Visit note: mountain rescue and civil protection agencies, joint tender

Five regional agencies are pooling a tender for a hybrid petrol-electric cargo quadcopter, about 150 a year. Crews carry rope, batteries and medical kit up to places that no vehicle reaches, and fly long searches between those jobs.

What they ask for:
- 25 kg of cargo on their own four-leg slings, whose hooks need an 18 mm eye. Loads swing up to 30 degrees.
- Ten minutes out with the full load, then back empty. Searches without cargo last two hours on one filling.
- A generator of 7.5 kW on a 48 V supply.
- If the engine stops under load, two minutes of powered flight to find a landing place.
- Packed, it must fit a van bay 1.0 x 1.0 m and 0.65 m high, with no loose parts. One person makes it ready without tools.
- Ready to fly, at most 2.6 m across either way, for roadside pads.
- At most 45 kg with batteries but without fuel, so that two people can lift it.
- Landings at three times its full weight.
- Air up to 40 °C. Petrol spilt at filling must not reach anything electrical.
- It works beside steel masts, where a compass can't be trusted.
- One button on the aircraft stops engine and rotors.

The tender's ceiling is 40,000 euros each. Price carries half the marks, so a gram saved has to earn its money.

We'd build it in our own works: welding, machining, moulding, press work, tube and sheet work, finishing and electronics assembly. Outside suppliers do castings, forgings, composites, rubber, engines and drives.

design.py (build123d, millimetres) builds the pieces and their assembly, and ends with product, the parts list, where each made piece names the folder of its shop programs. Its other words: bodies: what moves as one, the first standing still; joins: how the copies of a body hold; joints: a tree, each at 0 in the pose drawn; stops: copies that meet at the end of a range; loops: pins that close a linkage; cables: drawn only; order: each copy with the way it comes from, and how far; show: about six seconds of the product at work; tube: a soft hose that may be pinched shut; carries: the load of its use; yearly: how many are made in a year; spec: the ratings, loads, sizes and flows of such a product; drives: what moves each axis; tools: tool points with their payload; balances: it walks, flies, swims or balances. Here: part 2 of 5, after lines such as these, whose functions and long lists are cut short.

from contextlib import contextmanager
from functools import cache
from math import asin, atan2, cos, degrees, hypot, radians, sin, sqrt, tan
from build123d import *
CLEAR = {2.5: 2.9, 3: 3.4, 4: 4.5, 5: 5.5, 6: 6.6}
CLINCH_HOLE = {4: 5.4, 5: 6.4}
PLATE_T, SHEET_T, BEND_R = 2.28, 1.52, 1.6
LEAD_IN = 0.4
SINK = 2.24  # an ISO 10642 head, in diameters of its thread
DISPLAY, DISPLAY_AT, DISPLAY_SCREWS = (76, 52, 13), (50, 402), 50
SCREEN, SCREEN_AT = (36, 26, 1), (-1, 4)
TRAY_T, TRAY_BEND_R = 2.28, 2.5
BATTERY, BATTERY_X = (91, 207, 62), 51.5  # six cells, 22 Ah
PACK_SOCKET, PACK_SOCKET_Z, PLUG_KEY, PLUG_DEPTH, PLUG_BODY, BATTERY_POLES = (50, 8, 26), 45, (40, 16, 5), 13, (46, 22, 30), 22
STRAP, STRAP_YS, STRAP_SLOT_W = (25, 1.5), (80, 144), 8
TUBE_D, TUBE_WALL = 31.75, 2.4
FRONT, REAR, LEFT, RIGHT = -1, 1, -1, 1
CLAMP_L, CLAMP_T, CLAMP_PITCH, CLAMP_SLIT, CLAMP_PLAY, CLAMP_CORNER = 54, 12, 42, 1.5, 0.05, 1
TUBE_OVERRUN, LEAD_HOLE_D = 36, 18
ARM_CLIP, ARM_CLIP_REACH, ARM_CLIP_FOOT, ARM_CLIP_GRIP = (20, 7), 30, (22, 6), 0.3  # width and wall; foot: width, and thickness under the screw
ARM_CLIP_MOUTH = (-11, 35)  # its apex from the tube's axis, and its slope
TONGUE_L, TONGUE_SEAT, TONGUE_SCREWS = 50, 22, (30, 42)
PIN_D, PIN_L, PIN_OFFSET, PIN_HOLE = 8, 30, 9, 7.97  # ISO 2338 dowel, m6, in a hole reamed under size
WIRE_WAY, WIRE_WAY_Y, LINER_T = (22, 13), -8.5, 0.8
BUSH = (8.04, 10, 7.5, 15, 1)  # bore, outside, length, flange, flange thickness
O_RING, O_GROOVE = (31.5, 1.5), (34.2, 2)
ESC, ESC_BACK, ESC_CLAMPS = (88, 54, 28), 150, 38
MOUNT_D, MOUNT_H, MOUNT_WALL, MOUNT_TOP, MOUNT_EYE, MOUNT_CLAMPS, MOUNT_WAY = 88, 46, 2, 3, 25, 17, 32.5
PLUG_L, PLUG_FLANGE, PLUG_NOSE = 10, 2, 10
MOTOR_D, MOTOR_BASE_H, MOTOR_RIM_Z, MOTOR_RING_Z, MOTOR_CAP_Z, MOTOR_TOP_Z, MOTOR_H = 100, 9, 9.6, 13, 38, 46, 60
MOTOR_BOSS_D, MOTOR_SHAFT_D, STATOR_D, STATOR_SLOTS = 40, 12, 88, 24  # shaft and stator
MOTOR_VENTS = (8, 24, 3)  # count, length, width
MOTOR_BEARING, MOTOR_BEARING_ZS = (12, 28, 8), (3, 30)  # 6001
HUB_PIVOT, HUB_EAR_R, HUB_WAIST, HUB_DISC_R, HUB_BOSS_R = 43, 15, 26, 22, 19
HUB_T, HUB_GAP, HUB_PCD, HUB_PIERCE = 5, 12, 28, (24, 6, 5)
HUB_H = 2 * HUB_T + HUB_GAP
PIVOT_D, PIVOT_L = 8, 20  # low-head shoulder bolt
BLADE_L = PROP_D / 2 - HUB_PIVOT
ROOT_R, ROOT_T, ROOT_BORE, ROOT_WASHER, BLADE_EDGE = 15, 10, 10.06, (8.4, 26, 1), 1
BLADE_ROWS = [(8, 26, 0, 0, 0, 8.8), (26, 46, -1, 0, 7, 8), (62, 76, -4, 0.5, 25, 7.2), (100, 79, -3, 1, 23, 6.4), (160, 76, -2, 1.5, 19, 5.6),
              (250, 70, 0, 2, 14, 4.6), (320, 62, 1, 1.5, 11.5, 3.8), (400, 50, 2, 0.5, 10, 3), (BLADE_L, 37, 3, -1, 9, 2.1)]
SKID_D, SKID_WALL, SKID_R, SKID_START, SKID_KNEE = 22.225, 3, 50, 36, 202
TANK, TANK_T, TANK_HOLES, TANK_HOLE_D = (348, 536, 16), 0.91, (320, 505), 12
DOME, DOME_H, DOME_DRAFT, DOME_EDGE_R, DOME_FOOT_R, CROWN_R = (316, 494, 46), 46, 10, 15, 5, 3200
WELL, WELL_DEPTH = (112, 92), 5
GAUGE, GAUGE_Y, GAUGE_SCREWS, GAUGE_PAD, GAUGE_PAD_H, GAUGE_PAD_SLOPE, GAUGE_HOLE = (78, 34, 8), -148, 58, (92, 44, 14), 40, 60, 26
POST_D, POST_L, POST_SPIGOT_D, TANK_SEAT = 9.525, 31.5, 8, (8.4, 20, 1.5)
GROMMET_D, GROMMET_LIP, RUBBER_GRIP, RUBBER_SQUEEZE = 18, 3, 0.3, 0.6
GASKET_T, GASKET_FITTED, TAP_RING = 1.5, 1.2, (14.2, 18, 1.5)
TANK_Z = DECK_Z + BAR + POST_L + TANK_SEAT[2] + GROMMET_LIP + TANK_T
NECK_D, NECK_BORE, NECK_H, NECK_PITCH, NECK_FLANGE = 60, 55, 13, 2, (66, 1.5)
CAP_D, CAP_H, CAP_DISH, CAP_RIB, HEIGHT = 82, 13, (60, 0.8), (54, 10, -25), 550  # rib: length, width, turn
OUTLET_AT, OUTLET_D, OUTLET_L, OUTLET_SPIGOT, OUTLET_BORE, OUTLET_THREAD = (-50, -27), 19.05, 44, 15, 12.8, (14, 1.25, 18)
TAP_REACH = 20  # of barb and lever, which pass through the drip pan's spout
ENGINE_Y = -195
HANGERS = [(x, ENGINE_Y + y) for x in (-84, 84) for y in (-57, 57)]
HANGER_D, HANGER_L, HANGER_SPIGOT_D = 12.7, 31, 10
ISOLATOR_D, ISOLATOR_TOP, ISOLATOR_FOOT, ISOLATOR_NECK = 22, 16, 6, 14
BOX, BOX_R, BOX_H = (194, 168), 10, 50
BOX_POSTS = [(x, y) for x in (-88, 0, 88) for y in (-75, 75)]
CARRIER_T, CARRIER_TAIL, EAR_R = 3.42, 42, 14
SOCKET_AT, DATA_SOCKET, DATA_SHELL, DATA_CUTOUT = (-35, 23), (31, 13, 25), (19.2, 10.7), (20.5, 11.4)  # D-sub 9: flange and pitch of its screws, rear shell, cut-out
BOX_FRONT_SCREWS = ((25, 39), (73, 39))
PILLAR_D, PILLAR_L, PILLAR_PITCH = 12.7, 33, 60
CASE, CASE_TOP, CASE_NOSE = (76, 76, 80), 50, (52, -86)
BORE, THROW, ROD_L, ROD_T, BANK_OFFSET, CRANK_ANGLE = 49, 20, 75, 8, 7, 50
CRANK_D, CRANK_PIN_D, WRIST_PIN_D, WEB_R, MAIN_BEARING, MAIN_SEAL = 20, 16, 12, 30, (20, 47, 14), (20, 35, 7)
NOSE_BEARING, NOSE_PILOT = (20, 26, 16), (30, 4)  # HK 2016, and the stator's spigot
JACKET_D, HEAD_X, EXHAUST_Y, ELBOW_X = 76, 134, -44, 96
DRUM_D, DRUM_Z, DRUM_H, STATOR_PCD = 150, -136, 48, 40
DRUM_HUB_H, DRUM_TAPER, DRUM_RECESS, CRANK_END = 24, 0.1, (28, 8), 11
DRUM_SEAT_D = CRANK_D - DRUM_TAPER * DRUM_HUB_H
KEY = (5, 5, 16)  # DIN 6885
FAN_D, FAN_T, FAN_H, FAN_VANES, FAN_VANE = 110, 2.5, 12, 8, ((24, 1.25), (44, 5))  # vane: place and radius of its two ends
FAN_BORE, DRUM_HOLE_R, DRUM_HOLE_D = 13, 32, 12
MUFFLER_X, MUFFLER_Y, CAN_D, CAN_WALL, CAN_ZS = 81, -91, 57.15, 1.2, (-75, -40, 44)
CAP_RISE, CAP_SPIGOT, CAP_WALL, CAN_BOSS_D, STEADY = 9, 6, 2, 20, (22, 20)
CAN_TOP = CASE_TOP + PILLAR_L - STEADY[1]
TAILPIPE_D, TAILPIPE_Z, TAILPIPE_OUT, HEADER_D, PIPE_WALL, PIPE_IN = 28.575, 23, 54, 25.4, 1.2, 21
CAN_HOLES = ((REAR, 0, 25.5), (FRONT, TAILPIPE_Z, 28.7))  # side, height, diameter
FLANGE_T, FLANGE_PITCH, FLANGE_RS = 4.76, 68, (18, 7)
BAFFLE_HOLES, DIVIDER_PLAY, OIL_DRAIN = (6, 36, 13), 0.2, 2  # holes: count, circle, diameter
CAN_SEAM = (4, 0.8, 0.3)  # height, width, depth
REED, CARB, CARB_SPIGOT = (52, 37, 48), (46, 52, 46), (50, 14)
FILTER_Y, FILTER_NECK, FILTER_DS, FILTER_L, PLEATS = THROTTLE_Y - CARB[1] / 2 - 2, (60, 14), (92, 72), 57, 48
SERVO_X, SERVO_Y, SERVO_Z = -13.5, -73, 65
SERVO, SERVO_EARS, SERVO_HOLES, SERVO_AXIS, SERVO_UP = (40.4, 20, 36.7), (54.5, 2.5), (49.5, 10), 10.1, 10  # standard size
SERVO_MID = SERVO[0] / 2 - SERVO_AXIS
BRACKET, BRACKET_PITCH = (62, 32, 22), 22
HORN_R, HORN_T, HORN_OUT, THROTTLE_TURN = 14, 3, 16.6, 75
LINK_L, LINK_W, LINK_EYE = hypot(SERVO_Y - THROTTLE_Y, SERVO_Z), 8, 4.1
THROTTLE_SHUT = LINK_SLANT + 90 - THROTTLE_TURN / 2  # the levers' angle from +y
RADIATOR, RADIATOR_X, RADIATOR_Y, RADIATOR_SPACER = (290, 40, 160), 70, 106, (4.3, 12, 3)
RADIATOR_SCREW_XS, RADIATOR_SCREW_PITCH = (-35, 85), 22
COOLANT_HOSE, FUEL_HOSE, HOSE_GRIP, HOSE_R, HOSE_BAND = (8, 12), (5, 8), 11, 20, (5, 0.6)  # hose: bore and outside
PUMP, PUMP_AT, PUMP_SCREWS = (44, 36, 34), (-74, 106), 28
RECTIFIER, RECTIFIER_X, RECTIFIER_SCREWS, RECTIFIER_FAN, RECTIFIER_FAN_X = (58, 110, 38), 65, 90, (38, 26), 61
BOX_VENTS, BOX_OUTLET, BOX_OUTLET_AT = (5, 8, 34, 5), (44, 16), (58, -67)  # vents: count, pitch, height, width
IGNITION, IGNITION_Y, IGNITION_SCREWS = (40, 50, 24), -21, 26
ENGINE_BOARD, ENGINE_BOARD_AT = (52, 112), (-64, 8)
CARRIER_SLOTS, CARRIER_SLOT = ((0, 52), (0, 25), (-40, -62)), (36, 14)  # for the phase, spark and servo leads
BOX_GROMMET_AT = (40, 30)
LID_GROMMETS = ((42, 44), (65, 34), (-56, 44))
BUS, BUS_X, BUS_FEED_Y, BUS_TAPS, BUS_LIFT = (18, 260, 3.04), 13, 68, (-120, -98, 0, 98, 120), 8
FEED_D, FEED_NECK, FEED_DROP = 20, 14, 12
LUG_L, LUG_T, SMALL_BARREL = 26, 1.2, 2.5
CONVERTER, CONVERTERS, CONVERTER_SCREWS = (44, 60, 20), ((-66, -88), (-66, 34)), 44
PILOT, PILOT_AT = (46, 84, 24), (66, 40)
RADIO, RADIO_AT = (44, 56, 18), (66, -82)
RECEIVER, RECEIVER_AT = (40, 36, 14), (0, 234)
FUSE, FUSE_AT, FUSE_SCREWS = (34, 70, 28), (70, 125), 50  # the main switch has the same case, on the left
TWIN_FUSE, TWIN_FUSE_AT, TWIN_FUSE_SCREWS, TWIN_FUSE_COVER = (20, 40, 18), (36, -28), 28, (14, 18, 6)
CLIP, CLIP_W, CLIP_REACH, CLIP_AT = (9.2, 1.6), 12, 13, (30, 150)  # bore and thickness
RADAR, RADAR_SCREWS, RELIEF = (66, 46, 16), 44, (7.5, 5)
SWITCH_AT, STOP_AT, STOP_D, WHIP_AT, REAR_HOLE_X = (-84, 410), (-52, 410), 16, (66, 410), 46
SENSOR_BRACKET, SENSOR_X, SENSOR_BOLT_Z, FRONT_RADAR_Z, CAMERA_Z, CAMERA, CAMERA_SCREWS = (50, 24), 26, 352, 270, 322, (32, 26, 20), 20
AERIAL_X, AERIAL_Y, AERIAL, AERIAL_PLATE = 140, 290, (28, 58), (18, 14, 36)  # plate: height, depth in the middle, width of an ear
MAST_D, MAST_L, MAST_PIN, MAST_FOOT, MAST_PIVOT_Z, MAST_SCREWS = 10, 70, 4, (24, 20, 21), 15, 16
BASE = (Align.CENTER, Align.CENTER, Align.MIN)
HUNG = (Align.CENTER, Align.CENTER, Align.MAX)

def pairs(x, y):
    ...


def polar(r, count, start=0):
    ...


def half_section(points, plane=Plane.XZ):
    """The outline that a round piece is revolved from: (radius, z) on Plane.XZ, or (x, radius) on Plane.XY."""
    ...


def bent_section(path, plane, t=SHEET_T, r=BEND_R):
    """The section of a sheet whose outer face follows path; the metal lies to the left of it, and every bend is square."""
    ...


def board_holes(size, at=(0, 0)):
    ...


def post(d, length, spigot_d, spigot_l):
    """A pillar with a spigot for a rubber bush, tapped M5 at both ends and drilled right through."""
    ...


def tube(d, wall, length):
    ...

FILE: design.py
@cache
def make_tube_plug():
    """Shuts the outer tube."""
    r, nose = TUBE_D / 2 - TUBE_WALL - 0.1, MOUNT_D / 2 - MOUNT_WALL - TUBE_OVERRUN - 0.3
    with BuildPart() as plug:
        revolve(half_section([(2, -PLUG_L), (r - 1, -PLUG_L), (r, 1 - PLUG_L), (r, 0), (TUBE_D / 2 - 0.4, 0), (TUBE_D / 2 - 0.4, PLUG_FLANGE), (PLUG_NOSE / 2, PLUG_FLANGE), (PLUG_NOSE / 2, nose), (2, nose)]), Axis.Z)
    return plug.part


# Propellers

def hub_outline():
    with BuildSketch() as outline:
        Rectangle(2 * HUB_PIVOT, HUB_WAIST)
        Circle(HUB_DISC_R)
        with Locations((-HUB_PIVOT, 0), (HUB_PIVOT, 0)):
            Circle(HUB_EAR_R)
        fillet([v for v in outline.vertices() if abs(abs(v.Y) - HUB_WAIST / 2) < 0.01], 6)
        with Locations((-HUB_PIVOT, 0), (HUB_PIVOT, 0)):
            Circle(PIVOT_D / 2, mode=Mode.SUBTRACT)
        with Locations(*pairs(*HUB_PIERCE[:2])):
            Circle(HUB_PIERCE[2] / 2, mode=Mode.SUBTRACT)
    return outline.sketch


def hub_piece(boss_h):
    with BuildPart() as hub:
        extrude(hub_outline(), amount=HUB_T)
        Cylinder(HUB_BOSS_R, HUB_T + boss_h, align=BASE)
        Hole(MOTOR_SHAFT_D / 2)
        with PolarLocations(HUB_PCD / 2, 4, 45):
            Hole(CLEAR[4] / 2)
        with Locations((0, -HUB_PCD / 2), (0, HUB_PCD / 2)):
            Hole(HUB_PIERCE[2] / 2)
    return hub.part


@cache
def make_hub():
    return hub_piece(HUB_GAP)


@cache
def make_hub_plate():
    return hub_piece(0)


def blade_rows(count=25):
    """Sections at even steps, on curves through BLADE_ROWS that never overshoot them."""
    rates = [[(v - u) / (b[0] - a[0]) for u, v in zip(a, b)] for a, b in zip(BLADE_ROWS, BLADE_ROWS[1:])]
    slopes = [rates[0], *([2 * p * q / (p + q) if p * q > 0 else 0 for p, q in zip(a, b)] for a, b in zip(rates, rates[1:])), rates[-1]]
    rows = []
    for i in range(count):
        span = BLADE_ROWS[0][0] + (BLADE_L - BLADE_ROWS[0][0]) * i / (count - 1)
        k = sum(row[0] < span for row in BLADE_ROWS[1:-1])
        h = BLADE_ROWS[k + 1][0] - BLADE_ROWS[k][0]
        t = (span - BLADE_ROWS[k][0]) / h
        rows.append([(1 + 2 * t) * (1 - t) ** 2 * a + t * (1 - t) ** 2 * h * p + t * t * (3 - 2 * t) * b + t * t * (t - 1) * h * q for a, b, p, q in zip(*BLADE_ROWS[k:k + 2], *slopes[k:k + 2])])
    return rows


def blade_station(row, hand):
    """The plane of one section: its x runs along the chord to the leading edge, which is at +y for hand 1 (anticlockwise)."""
    span, chord, shift, rise, twist, thickness = row
    return Plane((span, hand * shift, rise), x_dir=(0, hand * cos(radians(twist)), sin(radians(twist))), z_dir=(hand, 0, 0))


def blade(hand):
    """A bought carbon blade, along +x from its pivot. Its 0.13 kg pull 4.2 kN at 3,500 rpm: 21 MPa in the solid eye."""
    stations = (0.9, 0.7, 0.35, 0, -0.5)
    back, belly = (0.62, 0.92, 1, 0.88, 0.5), (0.75, 0.95, 1, 0.8, 0.4)
    with BuildPart() as wing:
        for row in blade_rows():
            half, depth, e = row[1] / 2, row[5] - BLADE_EDGE, BLADE_EDGE / 2
            upper = min(0.85, 0.5 + row[0] / 250)  # camber grows outward
            with BuildSketch(blade_station(row, hand)):
                with BuildLine():
                    Spline((half, e), *[(half * s, e + depth * upper * f) for s, f in zip(stations, back)], (-half, e))
                    Line((-half, e), (-half, -e))
                    Spline((-half, -e), *[(half * s, -e - depth * (1 - upper) * f) for s, f in zip(stations, belly)][::-1], (half, -e))
                    Line((half, -e), (half, e))
                make_face()
        loft()
        revolve(half_section([(0, -ROOT_T / 2), (ROOT_R - 0.2, -ROOT_T / 2), (ROOT_R, 0), (ROOT_R - 0.2, ROOT_T / 2), (0, ROOT_T / 2)]), Axis.Z)
        Hole(ROOT_BORE / 2, ROOT_T)
    return wing.part


@cache
def make_anticlockwise_blade():
    return blade(1)


@cache
def make_clockwise_blade():
    return blade(-1)


# Generator set: x and y are measured from the crankshaft

@cache
def make_hanger_post():
    return post(HANGER_D, HANGER_L, HANGER_SPIGOT_D, ISOLATOR_TOP + PLATE_T + ISOLATOR_FOOT)


@cache
def make_box_lid():
    with BuildPart() as lid:
        with BuildSketch():
            RectangleRounded(*BOX, BOX_R)
            for d, holes in ((CLEAR[4], BOX_POSTS), (ISOLATOR_NECK, [(x, y - ENGINE_Y) for x, y in HANGERS]), (16, LID_GROMMETS)):
                with Locations(*holes):
                    Circle(d / 2, mode=Mode.SUBTRACT)
        extrude(amount=PLATE_T)
    return lid.part


def box_wall():
    x, y = BOX[0] / 2, BOX[1] / 2
    return bent_section([(-x, 0), (-x, -y), (x, -y), (x, 0)], Plane.XY, r=BOX_R - SHEET_T)


@cache
def make_box_front():
    with BuildPart() as wall:
        extrude(box_wall(), amount=BOX_H, dir=(0, 0, 1))
        with BuildSketch(Plane.XZ.offset(BOX[1] / 2)):
            with Locations(SOCKET_AT):
                RectangleRounded(*DATA_CUTOUT, 2)
                SlotCenterToCenter(DATA_SOCKET[2], 3.2)
            with Locations(*BOX_FRONT_SCREWS):
                Circle(CLEAR[3] / 2)
        extrude(amount=-SHEET_T, mode=Mode.SUBTRACT)
    return wall.part


@cache
def make_box_back():
    with BuildPart() as wall:
        extrude(box_wall(), amount=BOX_H, dir=(0, 0, 1))
        with BuildSketch(Plane.XZ.offset(BOX[1] / 2)):
            with Locations((-RECTIFIER_FAN_X, RECTIFIER_FAN[0] / 2 + 2)):  # the rectifier's fan draws through these
                with GridLocations(BOX_VENTS[1], 1, BOX_VENTS[0], 1):
                    SlotOverall(*BOX_VENTS[2:], rotation=90)
            with Locations(BOX_GROMMET_AT):  # the leads of pump and fans
                Circle(6)
        extrude(amount=-SHEET_T, mode=Mode.SUBTRACT)
    return wall.part


PILLARS = pairs(PILLAR_PITCH / 2, PILLAR_PITCH / 2)
MUFFLERS = [(side * MUFFLER_X, MUFFLER_Y) for side in (LEFT, RIGHT)]
RECTIFIER_HOLES = [(RECTIFIER_X, k * RECTIFIER_SCREWS / 2) for k in (-1, 1)]
RADIATOR_HOLES = [(x, RADIATOR_Y + k * RADIATOR_SCREW_PITCH / 2) for x in RADIATOR_SCREW_XS for k in (-1, 1)]
PUMP_HOLES = [(PUMP_AT[0] + k * PUMP_SCREWS / 2, PUMP_AT[1]) for k in (-1, 1)]
BRACKET_HOLES = [BOX_POSTS[2], (0, BOX_POSTS[2][1] + BRACKET_PITCH)]
IGNITION_HOLES = [(k * IGNITION_SCREWS / 2, IGNITION_Y) for k in (-1, 1)]


@cache
def make_carrier_plate():
    """The controller box's floor; engine, radiator and servo hang from it."""
    with BuildPart() as carrier:
        with BuildSketch():
            with Locations((0, CARRIER_TAIL / 2)):
                RectangleRounded(BOX[0] + 2, BOX[1] + 2 + CARRIER_TAIL, BOX_R + 1)
            with Locations(*MUFFLERS):
                Circle(EAR_R)
            for d, holes in ((CLEAR[4], BOX_POSTS + RECTIFIER_HOLES + RADIATOR_HOLES + PUMP_HOLES + BRACKET_HOLES[1:] + IGNITION_HOLES), (CLEAR[6], PILLARS + MUFFLERS),
                             (CLEAR[3], board_holes(ENGINE_BOARD, ENGINE_BOARD_AT))):
                with Locations(*holes):
                    Circle(d / 2, mode=Mode.SUBTRACT)
            with Locations(*CARRIER_SLOTS):
                SlotOverall(*CARRIER_SLOT, mode=Mode.SUBTRACT)
            with Locations(BOX_OUTLET_AT):  # the rectifier's cooling air leaves here
                SlotOverall(*BOX_OUTLET, mode=Mode.SUBTRACT)
        extrude(amount=CARRIER_T)
    return carrier.part


@cache
def make_engine_pillar():
    with BuildPart() as pillar:
        Cylinder(PILLAR_D / 2, PILLAR_L, align=BASE)
        chamfer(pillar.edges().filter_by(GeomType.CIRCLE), LEAD_IN)
        Hole(CLEAR[6] / 2)
    return pillar.part


def fan_vane():
    (x0, r0), (x1, r1) = FAN_VANE
    lean = asin((r1 - r0) / (x1 - x0))
    with BuildSketch() as vane:
        Polygon(*[(x - r * sin(lean), k * r * cos(lean)) for k in (-1, 1) for x, r in FAN_VANE[::-k]], align=None)
        for x, r in FAN_VANE:
            with Locations((x, 0)):
                Circle(r)
    return vane.sketch


FAN_SCREWS = polar(FAN_VANE[1][0], FAN_VANES // 2)


@cache
def make_cooling_fan():
    """Its smooth disc faces the ground at z = 0 and covers the crank's nut."""
    with BuildPart() as fan:
        Cylinder(FAN_D / 2, FAN_T, align=BASE)
        with BuildSketch():
            with PolarLocations(0, FAN_VANES):
                add(fan_vane())
        extrude(amount=FAN_H)
        Hole(FAN_BORE / 2)
        with Locations(*[Pos(x, y, 0) * Rot(X=180) for x, y in FAN_SCREWS]):
            CounterSinkHole(CLEAR[4] / 2, SINK * 4 / 2, FAN_H, 90)
    return fan.part


@cache
def make_muffler_can():
    """Upright; z = 0 is the height of the exhaust port, which lies to +y."""
    with BuildPart() as can:
        with BuildSketch(Plane.XY.offset(CAN_ZS[1])):
            Circle(CAN_D / 2)
            Circle(CAN_D / 2 - CAN_WALL, mode=Mode.SUBTRACT)
        extrude(amount=CAN_ZS[2] - CAN_ZS[1])
        with BuildSketch(Plane.XY.offset(CAN_SEAM[0])):  # seam
            Circle(CAN_D)
            Circle(CAN_D / 2 - CAN_SEAM[2], mode=Mode.SUBTRACT)
        extrude(amount=CAN_SEAM[1], mode=Mode.SUBTRACT)
        for k, z, d in CAN_HOLES:
            with Locations(Pos(0, k * CAN_D / 2, z) * Rot(X=90)):
                Hole(d / 2, 12)
    return can.part


@cache
def make_muffler_skirt():
    """The chamber under the baffle, in which the gas turns from the header's side to the tailpipe's."""
    return tube(CAN_D, CAN_WALL, CAN_ZS[1] - SHEET_T - CAN_ZS[0])


def can_end(crown):
    """A dished end with a spigot that enters the can below z = 0; crown closes its outline along the axis."""
    r, s = CAN_D / 2, CAN_D / 2 - CAN_WALL - 0.1
    with BuildPart() as cap:
        revolve(half_section([(s - 1.5, -CAP_SPIGOT), (s, -CAP_SPIGOT), (s, 0), (r, 0), (r, 3), (r - 2, 6.5), (r - 7, CAP_RISE), *crown, (r - 8, CAP_RISE - CAP_WALL), (s - 1.5, 3)]), Axis.Z)
    return cap.part


@cache
def make_muffler_top():
    top = CAN_TOP - CAN_ZS[2]
    return can_end([(CAN_BOSS_D / 2, CAP_RISE), (CAN_BOSS_D / 2, top), (3, top), (3, CAP_RISE - CAP_WALL)])


@cache
def make_muffler_bottom():
    """With a drain for oil"""
    return can_end([(OIL_DRAIN / 2, CAP_RISE), (OIL_DRAIN / 2, CAP_RISE - CAP_WALL)])


@cache
def make_muffler_baffle():
    count, circle, d = BAFFLE_HOLES
    with BuildPart() as baffle:
        with BuildSketch():
            Circle(CAN_D / 2 + 0.3)
            with PolarLocations(circle / 2, count, 180 / count):
                Circle(d / 2, mode=Mode.SUBTRACT)
        extrude(amount=SHEET_T)
    return baffle.part


@cache
def make_muffler_divider():
    """Stands on the baffle at y = 0, between header and tailpipe, and fills can and top: the gas must pass the baffle twice."""
    bore, rim = CAN_D / 2 - CAN_WALL - DIVIDER_PLAY, CAN_ZS[2] - CAN_ZS[1] - DIVIDER_PLAY
    right = [(bore, 0), (bore, rim - CAP_SPIGOT), (bore - 1.6, rim - CAP_SPIGOT), (bore - 1.6, rim + 3), (CAN_D / 2 - 8 - DIVIDER_PLAY, rim + CAP_RISE - CAP_WALL)]
    with BuildPart() as divider:
        with BuildSketch():
            Polygon(*right, *[(-x, y) for x, y in right[::-1]], align=None)
        extrude(amount=SHEET_T)
    return divider.part


@cache
def make_tailpipe():
    return tube(TAILPIPE_D, PIPE_WALL, TAILPIPE_OUT - PIPE_IN)


@cache
def make_header_pipe():
    return tube(HEADER_D, PIPE_WALL, EXHAUST_Y - MUFFLER_Y - PIPE_IN - 1)


def exhaust_face():
    with BuildSketch() as face:
        Circle(FLANGE_RS[0])
        SlotCenterToCenter(FLANGE_PITCH, 2 * FLANGE_RS[1])
        fillet([v for v in face.vertices() if abs(v.X) < FLANGE_RS[0] + 1], 12)
    return face.sketch


@cache
def make_exhaust_flange():
    with BuildPart() as flange:
        extrude(exhaust_face(), amount=FLANGE_T)
        Hole((HEADER_D + 0.3) / 2)
        with Locations((-FLANGE_PITCH / 2, 0), (FLANGE_PITCH / 2, 0)):
            Hole(CLEAR[5] / 2)
    return flange.part


@cache
def make_servo_bracket():
    """An angle under the carrier: the servo's ears lie on its web at x = 0, z = 0 is its top, y = 0 the servo's middle."""
    length, drop, foot = BRACKET
    z = SERVO_Z - CASE_TOP - PILLAR_L
    with BuildPart() as bracket:
        extrude(bent_section([(foot, 0), (0, 0), (0, -drop)], Plane.XZ), amount=length / 2, both=True)
        with Locations(*[(x - SERVO_X, y - SERVO_Y - SERVO_MID, 0) for x, y in BRACKET_HOLES]):
            Hole(CLEAR[4] / 2, SHEET_T)
        with BuildSketch(Plane.YZ):
            with Locations((0, z)):
                Rectangle(SERVO[0] + 0.5, SERVO[1] + 0.5)
                with GridLocations(*SERVO_HOLES, 2, 2):
                    Circle(CLEAR[3] / 2)
        extrude(amount=SHEET_T, mode=Mode.SUBTRACT)
    return bracket.part


@cache
def make_throttle_link():
    with BuildPart() as link:
        with BuildSketch():
            SlotCenterToCenter(LINK_L, LINK_W)
            with Locations((-LINK_L / 2, 0), (LINK_L / 2, 0)):
                Circle(LINK_EYE / 2, mode=Mode.SUBTRACT)
        extrude(amount=SHEET_T)
    return link.part


# Standard parts

SOCKET_AF = {3: 2.5, 4: 3, 5: 4, 6: 5}
CAP_HEAD = {3: 5.5, 4: 7, 5: 8.5, 6: 10}
BUTTON_HEAD = {3: (5.7, 1.65, 2), 4: (7.6, 2.2, 2.5), 5: (9.5, 2.75, 3), 6: (10.5, 3.3, 4)}
NUT = {3: (5.5, 2.4, 1.6), 4: (7, 3.2, 1.8), 5: (8, 4.7, 1.5), 6: (10, 5.2, 1.8), 12: (18, 10.8, 3.6)}  # across flats, height, nylon ring
CLINCH = {4: 7.9, 5: 8.7}


def hexagon(flats, plane=Plane.XY):
    with BuildSketch(plane) as face:
        RegularPolygon(flats / 2, 6, major_radius=False)
    return face.sketch


def keyed_screw(outline, top, flats, depth):
    with BuildPart() as screw:
        revolve(half_section([*outline, (0, top)]), Axis.Z)
        extrude(hexagon(flats, Plane.XY.offset(top)), amount=-depth, mode=Mode.SUBTRACT)
    return screw.part


def shank(d, length):
    return [(0, -length), (0.38 * d, -length), (d / 2, 0.12 * d - length)]


@cache
def make_cap_screw(d, length):
    r = CAP_HEAD[d] / 2
    return keyed_screw([*shank(d, length), (d / 2, 0), (r, 0), (r, 0.9 * d), (0.9 * r, d)], d, SOCKET_AF[d], 0.55 * d)


@cache
def make_button_screw(d, length):
    head, h, flats = BUTTON_HEAD[d]
    return keyed_screw([*shank(d, length), (d / 2, 0), (head / 2, 0), (head / 2, 0.15 * h), (0.44 * head, 0.45 * h), (0.35 * head, 0.78 * h), (0.25 * head, h)], h, flats, 0.6 * h)


@cache
def make_countersunk_screw(d, length):
    return keyed_screw([*shank(d, length), (d / 2, (1 - SINK) * d / 2), (SINK * d / 2, 0)], 0, d - 1 if d < 4 else 2.5, 0.4 * d)


@cache
def make_shoulder_screw(d, length, thread, thread_l, head, head_h):
    """z = 0 lies under the head."""
    return keyed_screw([*shank(thread, length + thread_l), (thread / 2, -length), (d / 2 - 0.02, -length), (d / 2 - 0.02, 0), (head / 2, 0), (head / 2, head_h - 0.6), (head / 2 - 0.6, head_h)], head_h, d / 2, 0.6 * head_h)


@cache
def make_nut(d):
    flats, h, ring = NUT[d]
    with BuildPart() as nut:
        extrude(hexagon(flats), amount=h)
        Cylinder(0.46 * flats, h + ring, align=BASE)
        Hole(d / 2)
    return nut.part


@cache
def make_ring(bore, outside, thickness):
    return tube(outside, (outside - bore) / 2, thickness)


def turned(points):
    with BuildPart() as piece:
        revolve(half_section(points), Axis.Z)
    return piece.part


@cache
def make_clinch_nut(d):
    return turned([(d / 2, -0.9), (CLINCH_HOLE[d] / 2, -0.9), (CLINCH_HOLE[d] / 2, 0), (CLINCH[d] / 2, 0), (CLINCH[d] / 2, 2), (d / 2, 2)])


@cache
def make_weld_nut():
    """Blind, so that no fuel passes along the screw."""
    return turned([(2.5, -0.6), (3.45, -0.6), (3.45, 0), (5.5, 0), (5.5, 11), (0, 11), (0, 9.5), (2.5, 9.5)])


@cache
def make_standoff(d, flats, length):
    with BuildPart() as standoff:
        extrude(hexagon(flats), amount=length)
        Hole(d / 2)
    return standoff.part


@cache
def make_grommet(hole, bore, outside, lip, panel):
    """The panel lies from z = 0 upward."""
    return turned([(bore / 2, -lip), (outside / 2, -lip), (outside / 2, 0), (hole / 2, 0), (hole / 2, panel), (outside / 2, panel), (outside / 2, panel + lip), (bore / 2, panel + lip)])


@cache
def make_oval_grommet():
    """The carrier lies from z = 0 upward."""
    length, width = CARRIER_SLOT
    with BuildPart() as grommet:
        for z, t, more in ((-1.5, 1.5, 4), (0, CARRIER_T, 0), (CARRIER_T, 1.5, 4)):
            with BuildSketch(Plane.XY.offset(z)):
                SlotOverall(length + more, width + more)
                SlotOverall(length - 3, width - 3, mode=Mode.SUBTRACT)
            extrude(amount=t)
    return grommet.part


@cache
def make_hinge_liner():
    """Sleeving, flattened into the wire way from the hinge's face inward."""
    with BuildPart() as liner:
        with BuildSketch():
            SlotOverall(*WIRE_WAY)
            SlotOverall(WIRE_WAY[0] - 2 * LINER_T, WIRE_WAY[1] - 2 * LINER_T, mode=Mode.SUBTRACT)
        extrude(amount=-TONGUE_SEAT)
    return liner.part


@cache
def make_tube_bush():
    """Its flange lies on the inner tube's mouth at z = 0."""
    r = TUBE_D / 2 - TUBE_WALL + 0.02
    return turned([(r - 1.2, -8), (r - 0.5, -8), (r, -7), (r, 0), (TUBE_D / 2 - 0.5, 0), (TUBE_D / 2 - 0.5, 1.5), (r - 0.4, 1.5), (r - 1.2, 0.7)])


@cache
def make_cable_clip():
    """A lined P-clip; it hangs under z = 0, with its screw on the z axis."""
    bore, t = CLIP
    with BuildPart() as clip:
        with BuildSketch(Plane.XZ):
            with Locations((-CLIP_W / 2, 0)):
                Rectangle(CLIP_REACH + CLIP_W / 2, t, align=(Align.MIN, Align.MAX))
            with Locations((CLIP_REACH, -bore / 2 - t)):
                Circle(bore / 2 + t)
                Circle(bore / 2, mode=Mode.SUBTRACT)
        extrude(amount=CLIP_W / 2, both=True)
        Hole(CLEAR[4] / 2)
    return clip.part


@cache
def make_arm_clip():
    """A moulded cradle for a tube along x; it stands on z = 0, and the tube spreads each of its lips by 2.5 mm."""
    (width, wall), (foot, seat), (apex, slope), r = ARM_CLIP, ARM_CLIP_FOOT, ARM_CLIP_MOUTH, TUBE_D / 2 - ARM_CLIP_GRIP
    flare = (TUBE_D - apex) * tan(radians(slope))
    with BuildPart() as clip:
        with BuildSketch(Plane.YZ):
            Rectangle(foot, ARM_CLIP_REACH, align=(Align.CENTER, Align.MIN))
            with Locations((0, ARM_CLIP_REACH)):
                Circle(r + wall)
                Circle(r, mode=Mode.SUBTRACT)
                Polygon((0, apex), (flare, TUBE_D), (-flare, TUBE_D), align=None, mode=Mode.SUBTRACT)
        extrude(amount=width / 2, both=True)
        with Locations((0, 0, ARM_CLIP_REACH)):
            CounterBoreHole(5.3 / 2, 5.5, ARM_CLIP_REACH - seat)
    return clip.part


@cache
def make_terminal_cap():
    return turned([(5.8, 0), (8, 0), (8, 6), (7, 7), (0, 7), (0, 5.2), (5.8, 5.2)])


@cache
def make_skid_plug():
    """Its head lies on the tube's end at z = 0."""
    r = SKID_D / 2 - SKID_WALL + 0.02
    return turned([(0, 3), (SKID_D / 2 - 1, 3), (SKID_D / 2, 2), (SKID_D / 2, 0), (r, 0), (r, -11), (r - 1, -12), (r - 2, -12), (r - 2, 0), (0, 0)])


@cache
def make_tank_bush():
    """Its neck passes the tank's flange, whose upper face lies at z = 0."""
    b, neck = (POST_SPIGOT_D - RUBBER_GRIP) / 2, TANK_HOLE_D / 2
    return turned([(b, -2 * TANK_T), (neck, -2 * TANK_T), (neck, 0), (GROMMET_D / 2, 0), (GROMMET_D / 2, GROMMET_LIP), (b, GROMMET_LIP)])


@cache
def make_hinge_pin():
    with BuildPart() as pin:
        Cylinder(PIN_D / 2, PIN_L, align=BASE)
        chamfer(pin.edges().filter_by(GeomType.CIRCLE), 0.6)
    return pin.part


@cache
def make_hinge_bush():
    bore, d, length, flange, t = BUSH
    return turned([(bore / 2, t), (flange / 2, t), (flange / 2, 0), (d / 2, 0), (d / 2, t - length), (bore / 2, t - length)])


@cache
def make_o_ring():
    with BuildPart() as ring:
        Torus(sum(O_RING) / 2, O_RING[1] / 2)
    return ring.part


@cache
def make_cargo_eye():
    """Eye bolt M6."""
    with BuildPart() as eye:
        revolve(half_section([*shank(6, 13), (3, 0), (10, 0), (10, 3), (6, 6), (0, 6)]), Axis.Z)
        with Locations(Pos(0, 0, 18.2) * Rot(X=90)):
            Torus(14, 3.8)
    return eye.part


@cache
def make_isolator():
    """The lid lies under z = 0."""
    r, b = ISOLATOR_D / 2, (HANGER_SPIGOT_D - RUBBER_GRIP) / 2
    return turned([(b, -PLATE_T), (ISOLATOR_NECK / 2, -PLATE_T), (ISOLATOR_NECK / 2, 0), (r - 2, 0), (r, 3), (r, ISOLATOR_TOP - 5), (r - 3.5, ISOLATOR_TOP), (b, ISOLATOR_TOP)])


@cache
def make_muffler_steady():
    r, h = STEADY[0] / 2, STEADY[1]
    return turned([*shank(6, 10), (3, 0), (r, 0), (r, 3), (r - 1.5, h / 2), (r, h - 3), (r, h), (3, h), (3, h - 9), (0, h - 9)])

@cache
def make_battery_strap():
    w, t = BATTERY[0], STRAP[1]
    h = BATTERY[2] + TRAY_T
    with BuildPart() as strap:
        with BuildSketch(Plane.XZ):
            with Locations((0, h / 2)):
                RectangleRounded(w + 2 * t, h + 2 * t, t)
                Rectangle(w, h, mode=Mode.SUBTRACT)
        extrude(amount=STRAP[0] / 2, both=True)
    return strap.part


# Bought units: electrics

def module(size, holes=(), thread=4, depth=8, r=3, fins=0):
    """A cased unit standing on z = 0, with tapped holes in its underside."""
    with BuildPart() as case:
        with BuildSketch():
            RectangleRounded(*size[:2], r)
        extrude(amount=size[2])
        chamfer(case.edges().group_by(Axis.Z)[-1], 0.8)
        if fins:
            with Locations((0, 0, size[2])):
                with GridLocations(1, (size[1] - 16) / fins, 1, fins):
                    Box(size[0] + 2, 2.5, 8, mode=Mode.SUBTRACT)
        if holes:
            with Locations(*holes):
                Hole(thread / 2, depth)
    return case.part


def along_y(pitch):
    return [(0, -pitch / 2), (0, pitch / 2)]


def along_x(pitch):
    return [(-pitch / 2, 0), (pitch / 2, 0)]


ESC_HOLES = pairs(ESC_CLAMPS, CLAMP_PITCH / 2)


@cache
def make_speed_controller():
    with BuildPart() as esc:
        add(module(ESC, ESC_HOLES, 5, 12))
        with Locations((0, 0, ESC[2])):
            with GridLocations(1, 5, 1, 7):  # cooling grooves
                Box(ESC[0] - 20, 2.4, 6, mode=Mode.SUBTRACT)
            with Locations(*pairs(ESC[0] / 2 - 5, 8), *pairs(ESC[0] / 2 - 5, ESC[1] / 2 - 5)):  # the lid's screws
                Cylinder(2.4, 2)
    return esc.part


@cache
def make_converter():
    return module(CONVERTER, along_y(CONVERTER_SCREWS), fins=7)


@cache
def make_flight_controller():
    with BuildPart() as pilot:
        add(module((*PILOT[:2], PILOT[2] - 10)))
        Box(38, 38, PILOT[2], align=BASE)  # the damped inertial units
    return pilot.part


@cache
def make_radio():
    return module(RADIO, fins=6)


@cache
def make_satellite_receiver():
    return module(RECEIVER)


@cache
def make_mast_foot():
    """The mast lies on the floor of its slot, toward -x, and stands against the slot's end."""
    with BuildPart() as foot:
        add(module(MAST_FOOT, along_x(MAST_SCREWS), 3, 7, r=2))
        with Locations((MAST_D / 2 + 0.02, 0, MAST_PIVOT_Z - MAST_D / 2 - 0.02)):
            Box(MAST_FOOT[0], MAST_D + 0.2, MAST_FOOT[2], align=(Align.MAX, Align.CENTER, Align.MIN), mode=Mode.SUBTRACT)
        with Locations(Pos(0, 0, MAST_PIVOT_Z) * Rot(X=90)):
            Hole(MAST_PIN / 2 + 0.02)
    return foot.part


@cache
def make_satellite_aerial():
    """A helix on its mast, along z from the pivot."""
    with BuildPart() as aerial:
        with Locations((0, 0, MAST_L)):
            Cylinder(AERIAL[0] / 2, AERIAL[1], align=BASE)
        fillet(aerial.edges().group_by(Axis.Z)[-1], 7)
        Cylinder(MAST_D / 2 - 0.5, MAST_L, align=BASE)
        Box(MAST_D, MAST_D, 2 * MAST_D, align=BASE)
        with Locations(Rot(X=90)):
            Cylinder(MAST_D / 2, MAST_D)
            Cylinder(MAST_PIN / 2, MAST_FOOT[1])
    return aerial.part


@cache
def make_radio_aerial():
    """A bulkhead whip that is knuckled down; the panel's outer face lies at z = 0."""
    with BuildPart() as whip:
        revolve(half_section([(0, -8), (3, -8), (3, 0), (5, 0), (5, 24), (0, 24)]), Axis.Z)
        with Locations(Pos(0, 0, 18) * Rot(X=90)):
            Cone(4.5, 3.5, 60, align=BASE)
    return whip.part


@cache
def make_ignition_switch():
    """Toggle switch; the panel's inner face lies at z = 0."""
    with BuildPart() as switch:
        Box(13, 8, 13, align=HUNG)
        revolve(half_section([(0, 0), (3, 0), (3, 8), (1.3, 8), (1.6, 17), (0, 17.5)]), Axis.Z)
    return switch.part


@cache
def make_stop_button():
    """Mushroom button that latches; the panel's outer face lies at z = 0."""
    r = STOP_D / 2
    return turned([(0, -21), (r - 1, -21), (r - 1, -9), (r, -9), (r, 0), (r + 2, 0), (r + 2, 4), (6, 4), (6, 10), (15, 10), (15, 16), (11, 20), (0, 21)])


@cache
def make_radar():
    with BuildPart() as radar:
        add(module(RADAR, along_x(RADAR_SCREWS), r=6))
        Cylinder(RELIEF[0] / 2, RELIEF[1], align=HUNG)  # the lead's strain relief
    return radar.part


@cache
def make_camera():
    with BuildPart() as camera:
        add(module(CAMERA, along_x(CAMERA_SCREWS)))
        Cylinder(8, CAMERA[2] + 8, align=BASE)
        Cylinder(RELIEF[0] / 2, RELIEF[1], align=HUNG)
    return camera.part


@cache
def make_display_case():
    with BuildPart() as case:
        add(module(DISPLAY, [(x, -16) for x, _ in along_x(DISPLAY_SCREWS)], 3, 6, r=5))
        with Locations((*SCREEN_AT, DISPLAY[2])):
            Box(*SCREEN, align=HUNG, mode=Mode.SUBTRACT)
        with Locations((16, -19, DISPLAY[2])):  # key
            Cylinder(2, 2)
    return case.part


@cache
def make_display_screen():
    with BuildPart() as screen:
        Box(*SCREEN, align=HUNG)
    return screen.part


def plug_key(plane, grip=0):
    """The outline of a two-pole plug, which goes in one way only: the corners on its plus side are cut off."""
    with BuildSketch(plane) as key:
        Rectangle(PLUG_KEY[0] + grip, PLUG_KEY[1] + grip)
        chamfer(key.vertices().group_by(Axis.X)[-1], PLUG_KEY[2])
    return key.sketch


PACK_MOUTH = Pos(0, (BATTERY[1] + PACK_SOCKET[1]) / 2, PACK_SOCKET_Z) * Rot(X=-90)


@cache
def make_battery():
    with BuildPart() as battery:
        Box(*BATTERY, align=BASE)
        fillet(battery.edges(), 4)
        with Locations((0, BATTERY[1] / 2, PACK_SOCKET_Z)):
            Box(*PACK_SOCKET)
        extrude(plug_key(Plane(PACK_MOUTH)), amount=-PLUG_DEPTH - 1, mode=Mode.SUBTRACT)
    return battery.part


@cache
def make_fuse_holder():
    return module(FUSE, along_y(FUSE_SCREWS))


@cache
def make_main_switch():
    return module(FUSE, along_y(FUSE_SCREWS), fins=8)


@cache
def make_twin_fuse_holder():
    with BuildPart() as holder:
        add(module(TWIN_FUSE, along_y(TWIN_FUSE_SCREWS)))
        Box(*TWIN_FUSE_COVER, align=HUNG)
    return holder.part


@cache
def make_battery_plug():
    with BuildPart() as plug:
        add(module(PLUG_BODY))
        extrude(plug_key(Plane.XY, 0.04), amount=-PLUG_DEPTH)
    return plug.part


@cache
def make_feed_through():
    """An insulated stud through the bottom plate, whose upper face lies at z = 0; tapped M6 at both ends."""
    low = -PLATE_T - FEED_DROP
    return turned([(3, BUS_LIFT), (FEED_D / 2, BUS_LIFT), (FEED_D / 2, 0), (FEED_NECK / 2, 0), (FEED_NECK / 2, low), (3, low)])


@cache
def make_lug(d, barrel):
    """Crimped cable lug; its barrel, whose axis lies at that height, points to +x."""
    with BuildPart() as lug:
        with BuildSketch():
            with Locations((5, 0)):
                SlotCenterToCenter(10, 2 * d + 2)
            Circle(CLEAR[d] / 2, mode=Mode.SUBTRACT)
        extrude(amount=LUG_T)
        with Locations(Pos(12, 0, barrel) * Rot(Y=90)):
            Cylinder(barrel - 0.2, LUG_L - 12, align=BASE)
    return lug.part


@cache
def make_rectifier():
    size, depth = RECTIFIER_FAN
    with BuildPart() as rectifier:
        add(module(RECTIFIER, along_y(RECTIFIER_SCREWS)))
        with Locations(*[(x - RECTIFIER_X, y, RECTIFIER[2]) for x, y in LID_GROMMETS[:2]]):  # the bus terminals
            Cylinder(4.5, 6)
        with Locations((RECTIFIER_FAN_X - RECTIFIER_X, 0, size / 2)):
            with Locations((0, 0, 2)):  # the finned tunnel
                with GridLocations(5, 1, 7, 1):
                    Box(3.5, RECTIFIER[1], 22, mode=Mode.SUBTRACT)
            with Locations(Pos(0, RECTIFIER[1] / 2, 0) * Rot(X=-90)):  # fan
                Box(size, size, depth, align=BASE)
                Cylinder(size / 2 - 1.5, depth, align=BASE, mode=Mode.SUBTRACT)
                Cylinder(8, depth, align=BASE)
    return rectifier.part


@cache
def make_ignition_unit():
    return module(IGNITION, along_x(IGNITION_SCREWS))


@cache
def make_data_socket():
    """D-sub 9; the wall's outer face lies at z = 0."""
    with BuildPart() as socket:
        with BuildSketch():
            RectangleRounded(*DATA_SOCKET[:2], 2)
        extrude(amount=1)
        with Locations(*along_x(DATA_SOCKET[2])):  # jack posts
            Cylinder(2.5, 5, align=BASE)
            Hole(3 / 2, 5)
        for shell, length in ((DATA_SHELL, -6), ((18, 9), 6)):
            with BuildSketch():
                RectangleRounded(*shell, 2.5)
            extrude(amount=length)
        with Locations((0, 0, 6)):
            Box(14, 6, 4, align=HUNG, mode=Mode.SUBTRACT)
    return socket.part


@cache
def make_data_plug():
    with BuildPart() as plug:
        Box(14.04, 6.04, 4, align=HUNG)
        Box(15, 9, 5, align=BASE)
    return plug.part


# Bought units: fuel

@cache
def make_filler_cap():
    """z = 0 is the floor of the tank's well."""
    r, top = CAP_D / 2, HEIGHT - TANK_Z - DOME_H + WELL_DEPTH
    with BuildPart() as cap:
        revolve(half_section([(0, top), (r - 9, top), (r - 7, top - 1), (r - 2, top - 1.6), (r, top - 4), (r, top - CAP_H), (r - 1.2, top - CAP_H), (r - 1.2, top - 5), (NECK_D / 2 + 2, top - 5),
                              (NECK_D / 2 + 2, 5), (NECK_D / 2, 5), (NECK_D / 2, NECK_H + 0.6), (0, NECK_H + 0.6)]), Axis.Z)
        with PolarLocations(r + 3.5, 16):  # finger grips
            Hole(4.2, top)
        with BuildSketch(Plane.XY.offset(top)):  # the dish, with its rib
            Circle(CAP_DISH[0] / 2)
            SlotOverall(*CAP_RIB, mode=Mode.SUBTRACT)
        extrude(amount=-CAP_DISH[1], mode=Mode.SUBTRACT)
    return cap.part


@cache
def make_strainer():
    r = NECK_BORE / 2 - 0.3
    return turned([(0, -60), (r - 5, -60), (r, -14), (r, 0), (r + 1.6, 0), (r + 1.6, 0.6), (r - 1, 0.6), (r - 1, -14), (r - 6, -59), (0, -59)])


@cache
def make_gauge_body():
    with BuildPart() as gauge:
        with BuildSketch():
            RectangleRounded(*GAUGE[:2], 9)
        extrude(amount=GAUGE[2] - 2)
        with BuildSketch():
            RectangleRounded(42, GAUGE[1] - 6, 4)
        extrude(amount=GAUGE[2], taper=10)
        with Locations((0, 0, GAUGE[2])):
            Box(28, 11, 1, align=HUNG, mode=Mode.SUBTRACT)
        Cylinder(GAUGE_HOLE / 2 - 0.5, 6, align=HUNG)
        Cylinder(2, 60, align=HUNG)
        with Locations((0, 0, -56)):  # float
            Cylinder(GAUGE_HOLE / 2 - 1, 22, align=HUNG)
        with Locations(*along_x(GAUGE_SCREWS)):
            Hole(CLEAR[5] / 2, GAUGE[2])
    return gauge.part


@cache
def make_gauge_gasket():
    """At its free thickness."""
    with BuildPart() as gasket:
        with BuildSketch():
            RectangleRounded(*GAUGE[:2], 9)
            Circle(GAUGE_HOLE / 2, mode=Mode.SUBTRACT)
            with Locations(*along_x(GAUGE_SCREWS)):
                Circle(CLEAR[5] / 2, mode=Mode.SUBTRACT)
        extrude(amount=GASKET_T)
    return gasket.part


@cache
def make_gauge_window():
    with BuildPart() as window:
        Box(28, 11, 1, align=HUNG)
    return window.part


def barb(length, d):
    return [(d / 2 - 1.2, 0), (d / 2, 0), (d / 2, length - 5), (d / 2 + 0.6, length - 5), (d / 2 - 0.4, length), (d / 2 - 1.2, length)]


@cache
def make_fuel_tap():
    """Its seat lies at z = 0, its screen stands in the outlet boss."""
    with BuildPart() as tap:
        revolve(half_section([(0, 36), (4, 36), (4, 16), (OUTLET_THREAD[0] / 2, 16), (OUTLET_THREAD[0] / 2, 0), (8, 0), (8, -30), (4.05, -30), (4.05, -10), (0, -10)]), Axis.Z)
        extrude(hexagon(19), amount=-8)
        Hole(2)
        with Locations(Pos(0, -7, -15) * Rot(X=90)):
            add(turned(barb(TAP_REACH - 7, FUEL_HOSE[0])))
            Hole(FUEL_HOSE[0] / 2 - 1.2, 6)
    return tap.part


@cache
def make_tap_lever():
    """The plug is open when the lever points along the barb."""
    with BuildPart() as lever:
        add(turned([(0, 0), (4, 0), (4, 20.1), (2, 20.1), (2, 13.5), (0, 13.5)]))
        with Locations(Pos(0, -4, 15.2) * Rot(X=90)):
            Hole(FUEL_HOSE[0] / 2 - 1.2, 4)
        with BuildSketch():
            with Locations((0, (5 - TAP_REACH) / 2)):
                SlotCenterToCenter(TAP_REACH - 5, 10, rotation=90)
        extrude(amount=-4)
    return lever.part


# Bought units: rotor motor, with z = 0 at its seat

MOTOR_HOLES = pairs(MOUNT_CLAMPS, CLAMP_PITCH / 2)
HUB_HOLES = polar(HUB_PCD / 2, 4, 45)


@cache
def make_motor_base():
    seat, (low, high) = MOTOR_BEARING[1] / 2, MOTOR_BEARING_ZS
    with BuildPart() as base:
        revolve(half_section([(seat, 0), (MOTOR_D / 2 - 5, 0), (MOTOR_D / 2 - 2, 2), (MOTOR_D / 2 - 2, MOTOR_BASE_H), (34, MOTOR_BASE_H), (34, 11.6), (18, 11.6), (18, MOTOR_CAP_Z), (seat, MOTOR_CAP_Z),
                              (seat, high), (seat - 2, high), (seat - 2, low + MOTOR_BEARING[2]), (seat, low + MOTOR_BEARING[2])]), Axis.Z)
        with Locations(*MOTOR_HOLES):
            Hole(5 / 2, 11)
    return base.part


def wound_core(bore, outside, height, slots):
    with BuildPart() as core:
        with BuildSketch():
            Circle(outside / 2)
            with PolarLocations(0.41 * outside, slots):
                Rectangle(0.2 * outside, 2, mode=Mode.SUBTRACT)
            Circle(bore / 2, mode=Mode.SUBTRACT)
        extrude(amount=height)
    return core.part


@cache
def make_motor_stator():
    return wound_core(36, STATOR_D, 24, STATOR_SLOTS)


@cache
def make_motor_bell():
    """Top cap, boss and shaft; the collar under the lower bearing takes the thrust."""
    r, s, boss = MOTOR_D / 2, MOTOR_SHAFT_D / 2 - 0.02, MOTOR_BOSS_D / 2
    with BuildPart() as bell:
        revolve(half_section([(0, 0.6), (8, 0.6), (8, MOTOR_BEARING_ZS[0] - 0.05), (s, MOTOR_BEARING_ZS[0] - 0.05), (s, MOTOR_CAP_Z + 0.05), (8, MOTOR_CAP_Z + 0.05), (8, MOTOR_CAP_Z + 3), (r - 5.5, MOTOR_CAP_Z + 3),
                              (r - 5.5, MOTOR_CAP_Z), (r, MOTOR_CAP_Z), (r, MOTOR_TOP_Z - 3), (r - 2, MOTOR_TOP_Z - 1), (r - 7, MOTOR_TOP_Z - 1), (r - 8, MOTOR_TOP_Z), (boss + 3, MOTOR_TOP_Z + 2), (boss, MOTOR_TOP_Z + 5),
                              (boss, MOTOR_H), (s, MOTOR_H), (s, MOTOR_H + HUB_H), (s - 1, MOTOR_H + HUB_H + 1), (0, MOTOR_H + HUB_H + 1)]), Axis.Z)
        with Locations((0, 0, MOTOR_CAP_Z + 2.5)):
            with PolarLocations(r - 4, MOTOR_VENTS[0]):
                Box(12, *MOTOR_VENTS[1:], mode=Mode.SUBTRACT)
        with Locations(*[(x, y, MOTOR_H) for x, y in HUB_HOLES]):
            Hole(4 / 2, 11)
    return bell.part


# Bought units: engine, with z = 0 midway between its cylinders

STATOR_HOLES = polar(STATOR_PCD / 2, 4, 45)
SEAT_Z = DRUM_Z + DRUM_RECESS[1]
KEY_AT = Pos((CRANK_D + DRUM_SEAT_D) / 4 - 3, 0, SEAT_Z + DRUM_HUB_H / 2)
WATER_WAY = COOLANT_HOSE[0] - 2.4


@cache
def make_crankcase():
    nose_d, nose_z = CASE_NOSE
    with BuildPart() as case:
        with BuildSketch(Plane.XY.offset(CASE_TOP)):
            RectangleRounded(*CASE[:2], 3)
        extrude(amount=-CASE_TOP - CASE[2] / 2)
        Cylinder(nose_d / 2, -nose_z, align=HUNG)
        Cylinder(NOSE_PILOT[0] / 2 - 0.01, NOSE_PILOT[1] - nose_z, align=HUNG)
        with Locations((0, -(CASE[1] + REED[1]) / 2, 0)):  # reed block
            Box(*REED)
        Cylinder(WEB_R + 5, 46, mode=Mode.SUBTRACT)
        Cylinder(MAIN_BEARING[1] / 2, 46 + 2 * MAIN_BEARING[2], mode=Mode.SUBTRACT)
        Cylinder(MAIN_SEAL[1] / 2, 48 + 2 * (MAIN_BEARING[2] + MAIN_SEAL[2]), mode=Mode.SUBTRACT)
        Cylinder(CRANK_D / 2 + 2, -nose_z, align=HUNG, mode=Mode.SUBTRACT)
        with Locations((0, 0, nose_z + NOSE_BEARING[2])):
            Cylinder(NOSE_BEARING[1] / 2, NOSE_BEARING[2] + NOSE_PILOT[1], align=HUNG, mode=Mode.SUBTRACT)
        for side in (LEFT, RIGHT):
            with Locations(Pos(side * CASE[0] / 2, 0, -side * BANK_OFFSET) * Rot(Y=90)):
                Hole(BORE / 2 + 0.2, 12)
        with Locations(Rot(X=90)):
            Cylinder(13, CASE[1], align=BASE, mode=Mode.SUBTRACT)
        with Locations(*[(x, y, CASE_TOP) for x, y in PILLARS]):
            Hole(6 / 2, 17)
        with Locations(*[(x, y, nose_z) for x, y in STATOR_HOLES]):
            Hole(5 / 2, 14)
        with Locations((0, CASE[1] / 2, 30)):  # Hall sensor
            Box(14, 12, 10)
    return case.part


@cache
def make_cylinder():
    """The right one, with its water jacket and head; the left one is the same, turned over."""
    foot, r = CASE[0] / 2, JACKET_D / 2
    with BuildPart() as cylinder:
        with Locations((0, 0, -BANK_OFFSET)):
            with Locations(Rot(Y=90)):
                add(turned([(0, foot), (r - 7, foot), (r - 7, foot + 14), (r - 2, foot + 18), (r, foot + 22), (r, HEAD_X - 20), (r - 1, HEAD_X - 19), (r, HEAD_X - 18), (r, HEAD_X - 7), (r - 7, HEAD_X), (0, HEAD_X)]))
                with Locations((0, 0, foot)):
                    Box(64, 68, 7, align=BASE)
                with Locations(*[(x, y, HEAD_X) for x, y in polar(r - 13, 6, 30)]):  # head screws
                    Cylinder(4, 7)
                Cylinder(BORE / 2, THROW + ROD_L + 27, align=BASE, mode=Mode.SUBTRACT)
                add(turned([(r - 9, ELBOW_X - 1), (r - 4, ELBOW_X - 1), (r - 4, HEAD_X - 10), (r - 9, HEAD_X - 10)]), mode=Mode.SUBTRACT)  # water jacket
            with Locations((ELBOW_X, 0, -r), (ELBOW_X, 0, r)):
                Hole(WATER_WAY / 2, 8)
        with BuildSketch(Plane.XZ.offset(-EXHAUST_Y)):
            with Locations((MUFFLER_X, 0)):
                add(exhaust_face())
        extrude(amount=-18)
        with Locations(Pos(MUFFLER_X, EXHAUST_Y, 0) * Rot(X=90)):
            Hole(HEADER_D / 2 - PIPE_WALL, 30)
            with Locations(*along_x(FLANGE_PITCH)):
                Hole(5 / 2, 13)
    return cylinder.part


@cache
def make_crankshaft():
    """Its right throw points to +x. The nut draws the drum onto a 1:10 taper, which carries the firing torque; the key only clocks it."""
    j, cheek = CRANK_D / 2 - 0.02, BANK_OFFSET + ROD_T / 2 + 0.2
    taper = [((DRUM_SEAT_D + DRUM_TAPER) / 2, SEAT_Z + 1), (j, SEAT_Z + (2 * j - DRUM_SEAT_D) / DRUM_TAPER)]
    with BuildPart() as crank:
        revolve(half_section([(0, cheek), (WEB_R, cheek), (WEB_R, 19), (13, 19), (13, 22.95), (j, 22.95), (j, 44.5), (0, 44.5)]), Axis.Z)
        revolve(half_section([(0, DRUM_Z - CRANK_END), (6, DRUM_Z - CRANK_END), (6, SEAT_Z + 1), *taper, (j, -22.95), (13, -22.95), (13, -19),
                              (WEB_R, -19), (WEB_R, -cheek), (0, -cheek)]), Axis.Z)
        Cylinder(WEB_R, 2 * (BANK_OFFSET - ROD_T / 2 - 0.2))
        with Locations((THROW, 0, -BANK_OFFSET), (-THROW, 0, BANK_OFFSET)):
            Cylinder(CRANK_PIN_D / 2, ROD_T + 2)
        with Locations(KEY_AT):
            Box(*KEY, align=(Align.MIN, Align.CENTER, Align.CENTER), mode=Mode.SUBTRACT)
    return crank.part


@cache
def make_key():
    with BuildPart() as key:
        Box(*KEY, align=(Align.MIN, Align.CENTER, Align.CENTER))
    return key.part


@cache
def make_connecting_rod():
    """With needle bearings in both eyes"""
    with BuildPart() as rod:
        with BuildSketch():
            Circle(13)
            with Locations((ROD_L / 2, 0)):
                Rectangle(ROD_L, 10)
            Circle(CRANK_PIN_D / 2 + 0.03, mode=Mode.SUBTRACT)
            with Locations((ROD_L, 0)):
                Circle(9)
                Circle(WRIST_PIN_D / 2 + 0.03, mode=Mode.SUBTRACT)
        extrude(amount=ROD_T / 2, both=True)
    return rod.part


@cache
def make_piston():
    """Its crown looks to +x; the origin lies on its pin."""
    r = BORE / 2 - 0.04
    with BuildPart() as piston:
        revolve(half_section([(-19, r - 3), (-19, r), (15, r), (15, r - 1.5), (16.2, r - 1.5), (16.2, r), (19, r), (19, r - 1.5), (20.2, r - 1.5), (20.2, r), (23, r), (25, 0), (-10, 0), (-10, r - 3)], Plane.XY), Axis.X)
        Box(28, 30, ROD_T + 0.6, mode=Mode.SUBTRACT)
        Cylinder(WRIST_PIN_D / 2, ROD_T + 2)
    return piston.part


@cache
def make_spark_plug():
    """M10 x 1, standing on the head at z = 0."""
    with BuildPart() as plug:
        extrude(hexagon(16), amount=8)
        Cylinder(5, 18, align=BASE)
    return plug.part


@cache
def make_plug_cap():
    with BuildPart() as cap:
        with Locations((0, 0, 2)):
            Cylinder(7, 34)
            fillet(cap.edges().filter_by(GeomType.CIRCLE), 2)
        with Locations(Rot(Y=-90)):
            Cylinder(6, 8, align=BASE)
    return cap.part


@cache
def make_elbow():
    """Brass hose elbow; it stands on z = 0 and its barb points to +y."""
    with BuildPart() as elbow:
        extrude(hexagon(13), amount=5)
        with BuildSketch():
            RectangleRounded(10, 10, 1.5)
        extrude(amount=19)
        Hole(WATER_WAY / 2, 16)
        with Locations(Pos(0, 3, 13) * Rot(X=-90)):
            add(turned(barb(19, COOLANT_HOSE[0])))
            Hole(WATER_WAY / 2, 3)
    return elbow.part


@cache
def make_hose_clamp(d):
    """A strip that hooks shut round a hose of diameter d; its ear, at +x, is pinched to draw it tight."""
    (width, t), r = HOSE_BAND, d / 2 - 0.2
    with BuildPart() as band:
        with BuildSketch():
            for wall, mode in ((t, Mode.ADD), (0, Mode.SUBTRACT)):
                Circle(r + wall, mode=mode)
                Rectangle(r + 2 + wall, 1.5 + 2 * wall, align=(Align.MIN, Align.CENTER), mode=mode)
        extrude(amount=width / 2, both=True)
    return band.part


@cache
def make_crank_seal():
    """Its lip is drawn as it is before the shaft spreads it."""
    (bore, outside, t), lip = MAIN_SEAL, MAIN_SEAL[0] / 2 - 0.8
    return turned([(bore / 2 + 0.5, t), (outside / 2, t), (outside / 2, 0), (bore / 2 + 0.5, 0), (lip, 1.5), (lip, 2.5), (bore / 2 + 0.5, 5)])


@cache
def make_carburettor():
    """The origin lies on the throttle shaft, and the intake looks to -y."""
    w, length, h = CARB
    with BuildPart() as carb:
        Box(*CARB)
        fillet(carb.edges().filter_by(Axis.Y), 4)
        with BuildSketch(Plane.XY.offset(h / 2)):  # diaphragm cover
            RectangleRounded(w, length - 8, 5)
        extrude(amount=4)
        with Locations((0, 0, h / 2 + 4)):
            Cylinder(13, 4)
            with Locations(*pairs(w / 2 - 5, length / 2 - 9)):
                Cylinder(3, 4)
        with Locations(Pos(0, -length / 2, 0) * Rot(X=90)):
            Cylinder(CARB_SPIGOT[0] / 2, CARB_SPIGOT[1], align=BASE)
        with Locations((w / 2 + 6, 4, 14)):  # fuel inlet
            Box(16, 12, 12)
        with Locations((w / 2 + 8, 4, 20)):
            Hole(1.5, 10)
        with Locations(Pos(w / 2 + 8, 4, 11) * Rot(Y=90)):  # the way to the jet
            Cylinder(1.5, w / 2 + 8, align=HUNG, mode=Mode.SUBTRACT)
        with Locations(Rot(X=90)):
            Hole(13)
        with Locations(Rot(Y=90)):
            Hole(2.55)
    return carb.part


@cache
def make_fuel_filter():
    outlet, stem = [(1.5, 2), (1.5, 0), (6, 0), (6, 32)], [(r, 34 + z) for r, z in barb(12, FUEL_HOSE[0])]
    return turned([*outlet, *stem[1:], (stem[0][0], 31), (4.5, 29), (4.5, 2)])


def lever_arm(plane):
    with BuildSketch(plane) as arm:
        with Locations((HORN_R / 2, 0)):
            SlotCenterToCenter(HORN_R, 9)
        with Locations((HORN_R, 0)):
            Circle(3 / 2, mode=Mode.SUBTRACT)
    return arm.sketch


@cache
def make_throttle():
    """Shaft, butterfly and lever; z points out through the lever, whose arm lies along +x."""
    out = HORN_OUT - SERVO_X
    with BuildPart() as throttle:
        extrude(lever_arm(Plane.XY.offset(out)), amount=-HORN_T)
        with Locations((0, 0, out)):
            Cylinder(2.5, out + CARB[0] / 2, align=HUNG)
            Cylinder(4.5, out - CARB[0] / 2 - 0.2, align=HUNG)
        with Locations(Rot(Z=THROTTLE_SHUT - 90) * Rot(X=90)):
            Cylinder(12.6, 1)
    return throttle.part


@cache
def make_servo_case():
    """The ears' underside lies on z = 0, the output's axis is z, and the longer end lies to -x."""
    with BuildPart() as case:
        with Locations((-SERVO_MID, 0, SERVO_UP)):
            Box(*SERVO, align=HUNG)
        fillet(case.edges().filter_by(Axis.Z), 1)
        with BuildSketch():
            with Locations((-SERVO_MID, 0)):
                RectangleRounded(SERVO_EARS[0], SERVO[1], 1.6)
                with GridLocations(*SERVO_HOLES, 2, 2):
                    Circle(CLEAR[3] / 2, mode=Mode.SUBTRACT)
        extrude(amount=SERVO_EARS[1])
        Cylinder(6.5, SERVO_UP + 1.6, align=BASE)
        with Locations((0, 0, SERVO_UP + 1.6)):
            Hole(3, 4)
    return case.part


@cache
def make_servo_horn():
    """Output spline and metal arm."""
    with BuildPart() as horn:
        extrude(lever_arm(Plane.XY.offset(HORN_OUT)), amount=-HORN_T)
        with Locations((0, 0, HORN_OUT)):
            Cylinder(2.95, HORN_OUT - SERVO_UP + 2, align=HUNG)
            Cylinder(4.2, HORN_OUT - SERVO_UP - 1.8, align=HUNG)
    return horn.part


@cache
def make_filter_base():
    """The air filter's pieces lie along z, from its neck forward."""
    (d, length), bore = FILTER_NECK, CARB_SPIGOT[0] / 2
    return turned([(bore, 0), (d / 2, 0), (d / 2, length - 2), (FILTER_DS[0] / 2 - 3, length), (FILTER_DS[0] / 2, length + 3), (FILTER_DS[0] / 2, length + 6), (bore, length + 6)])
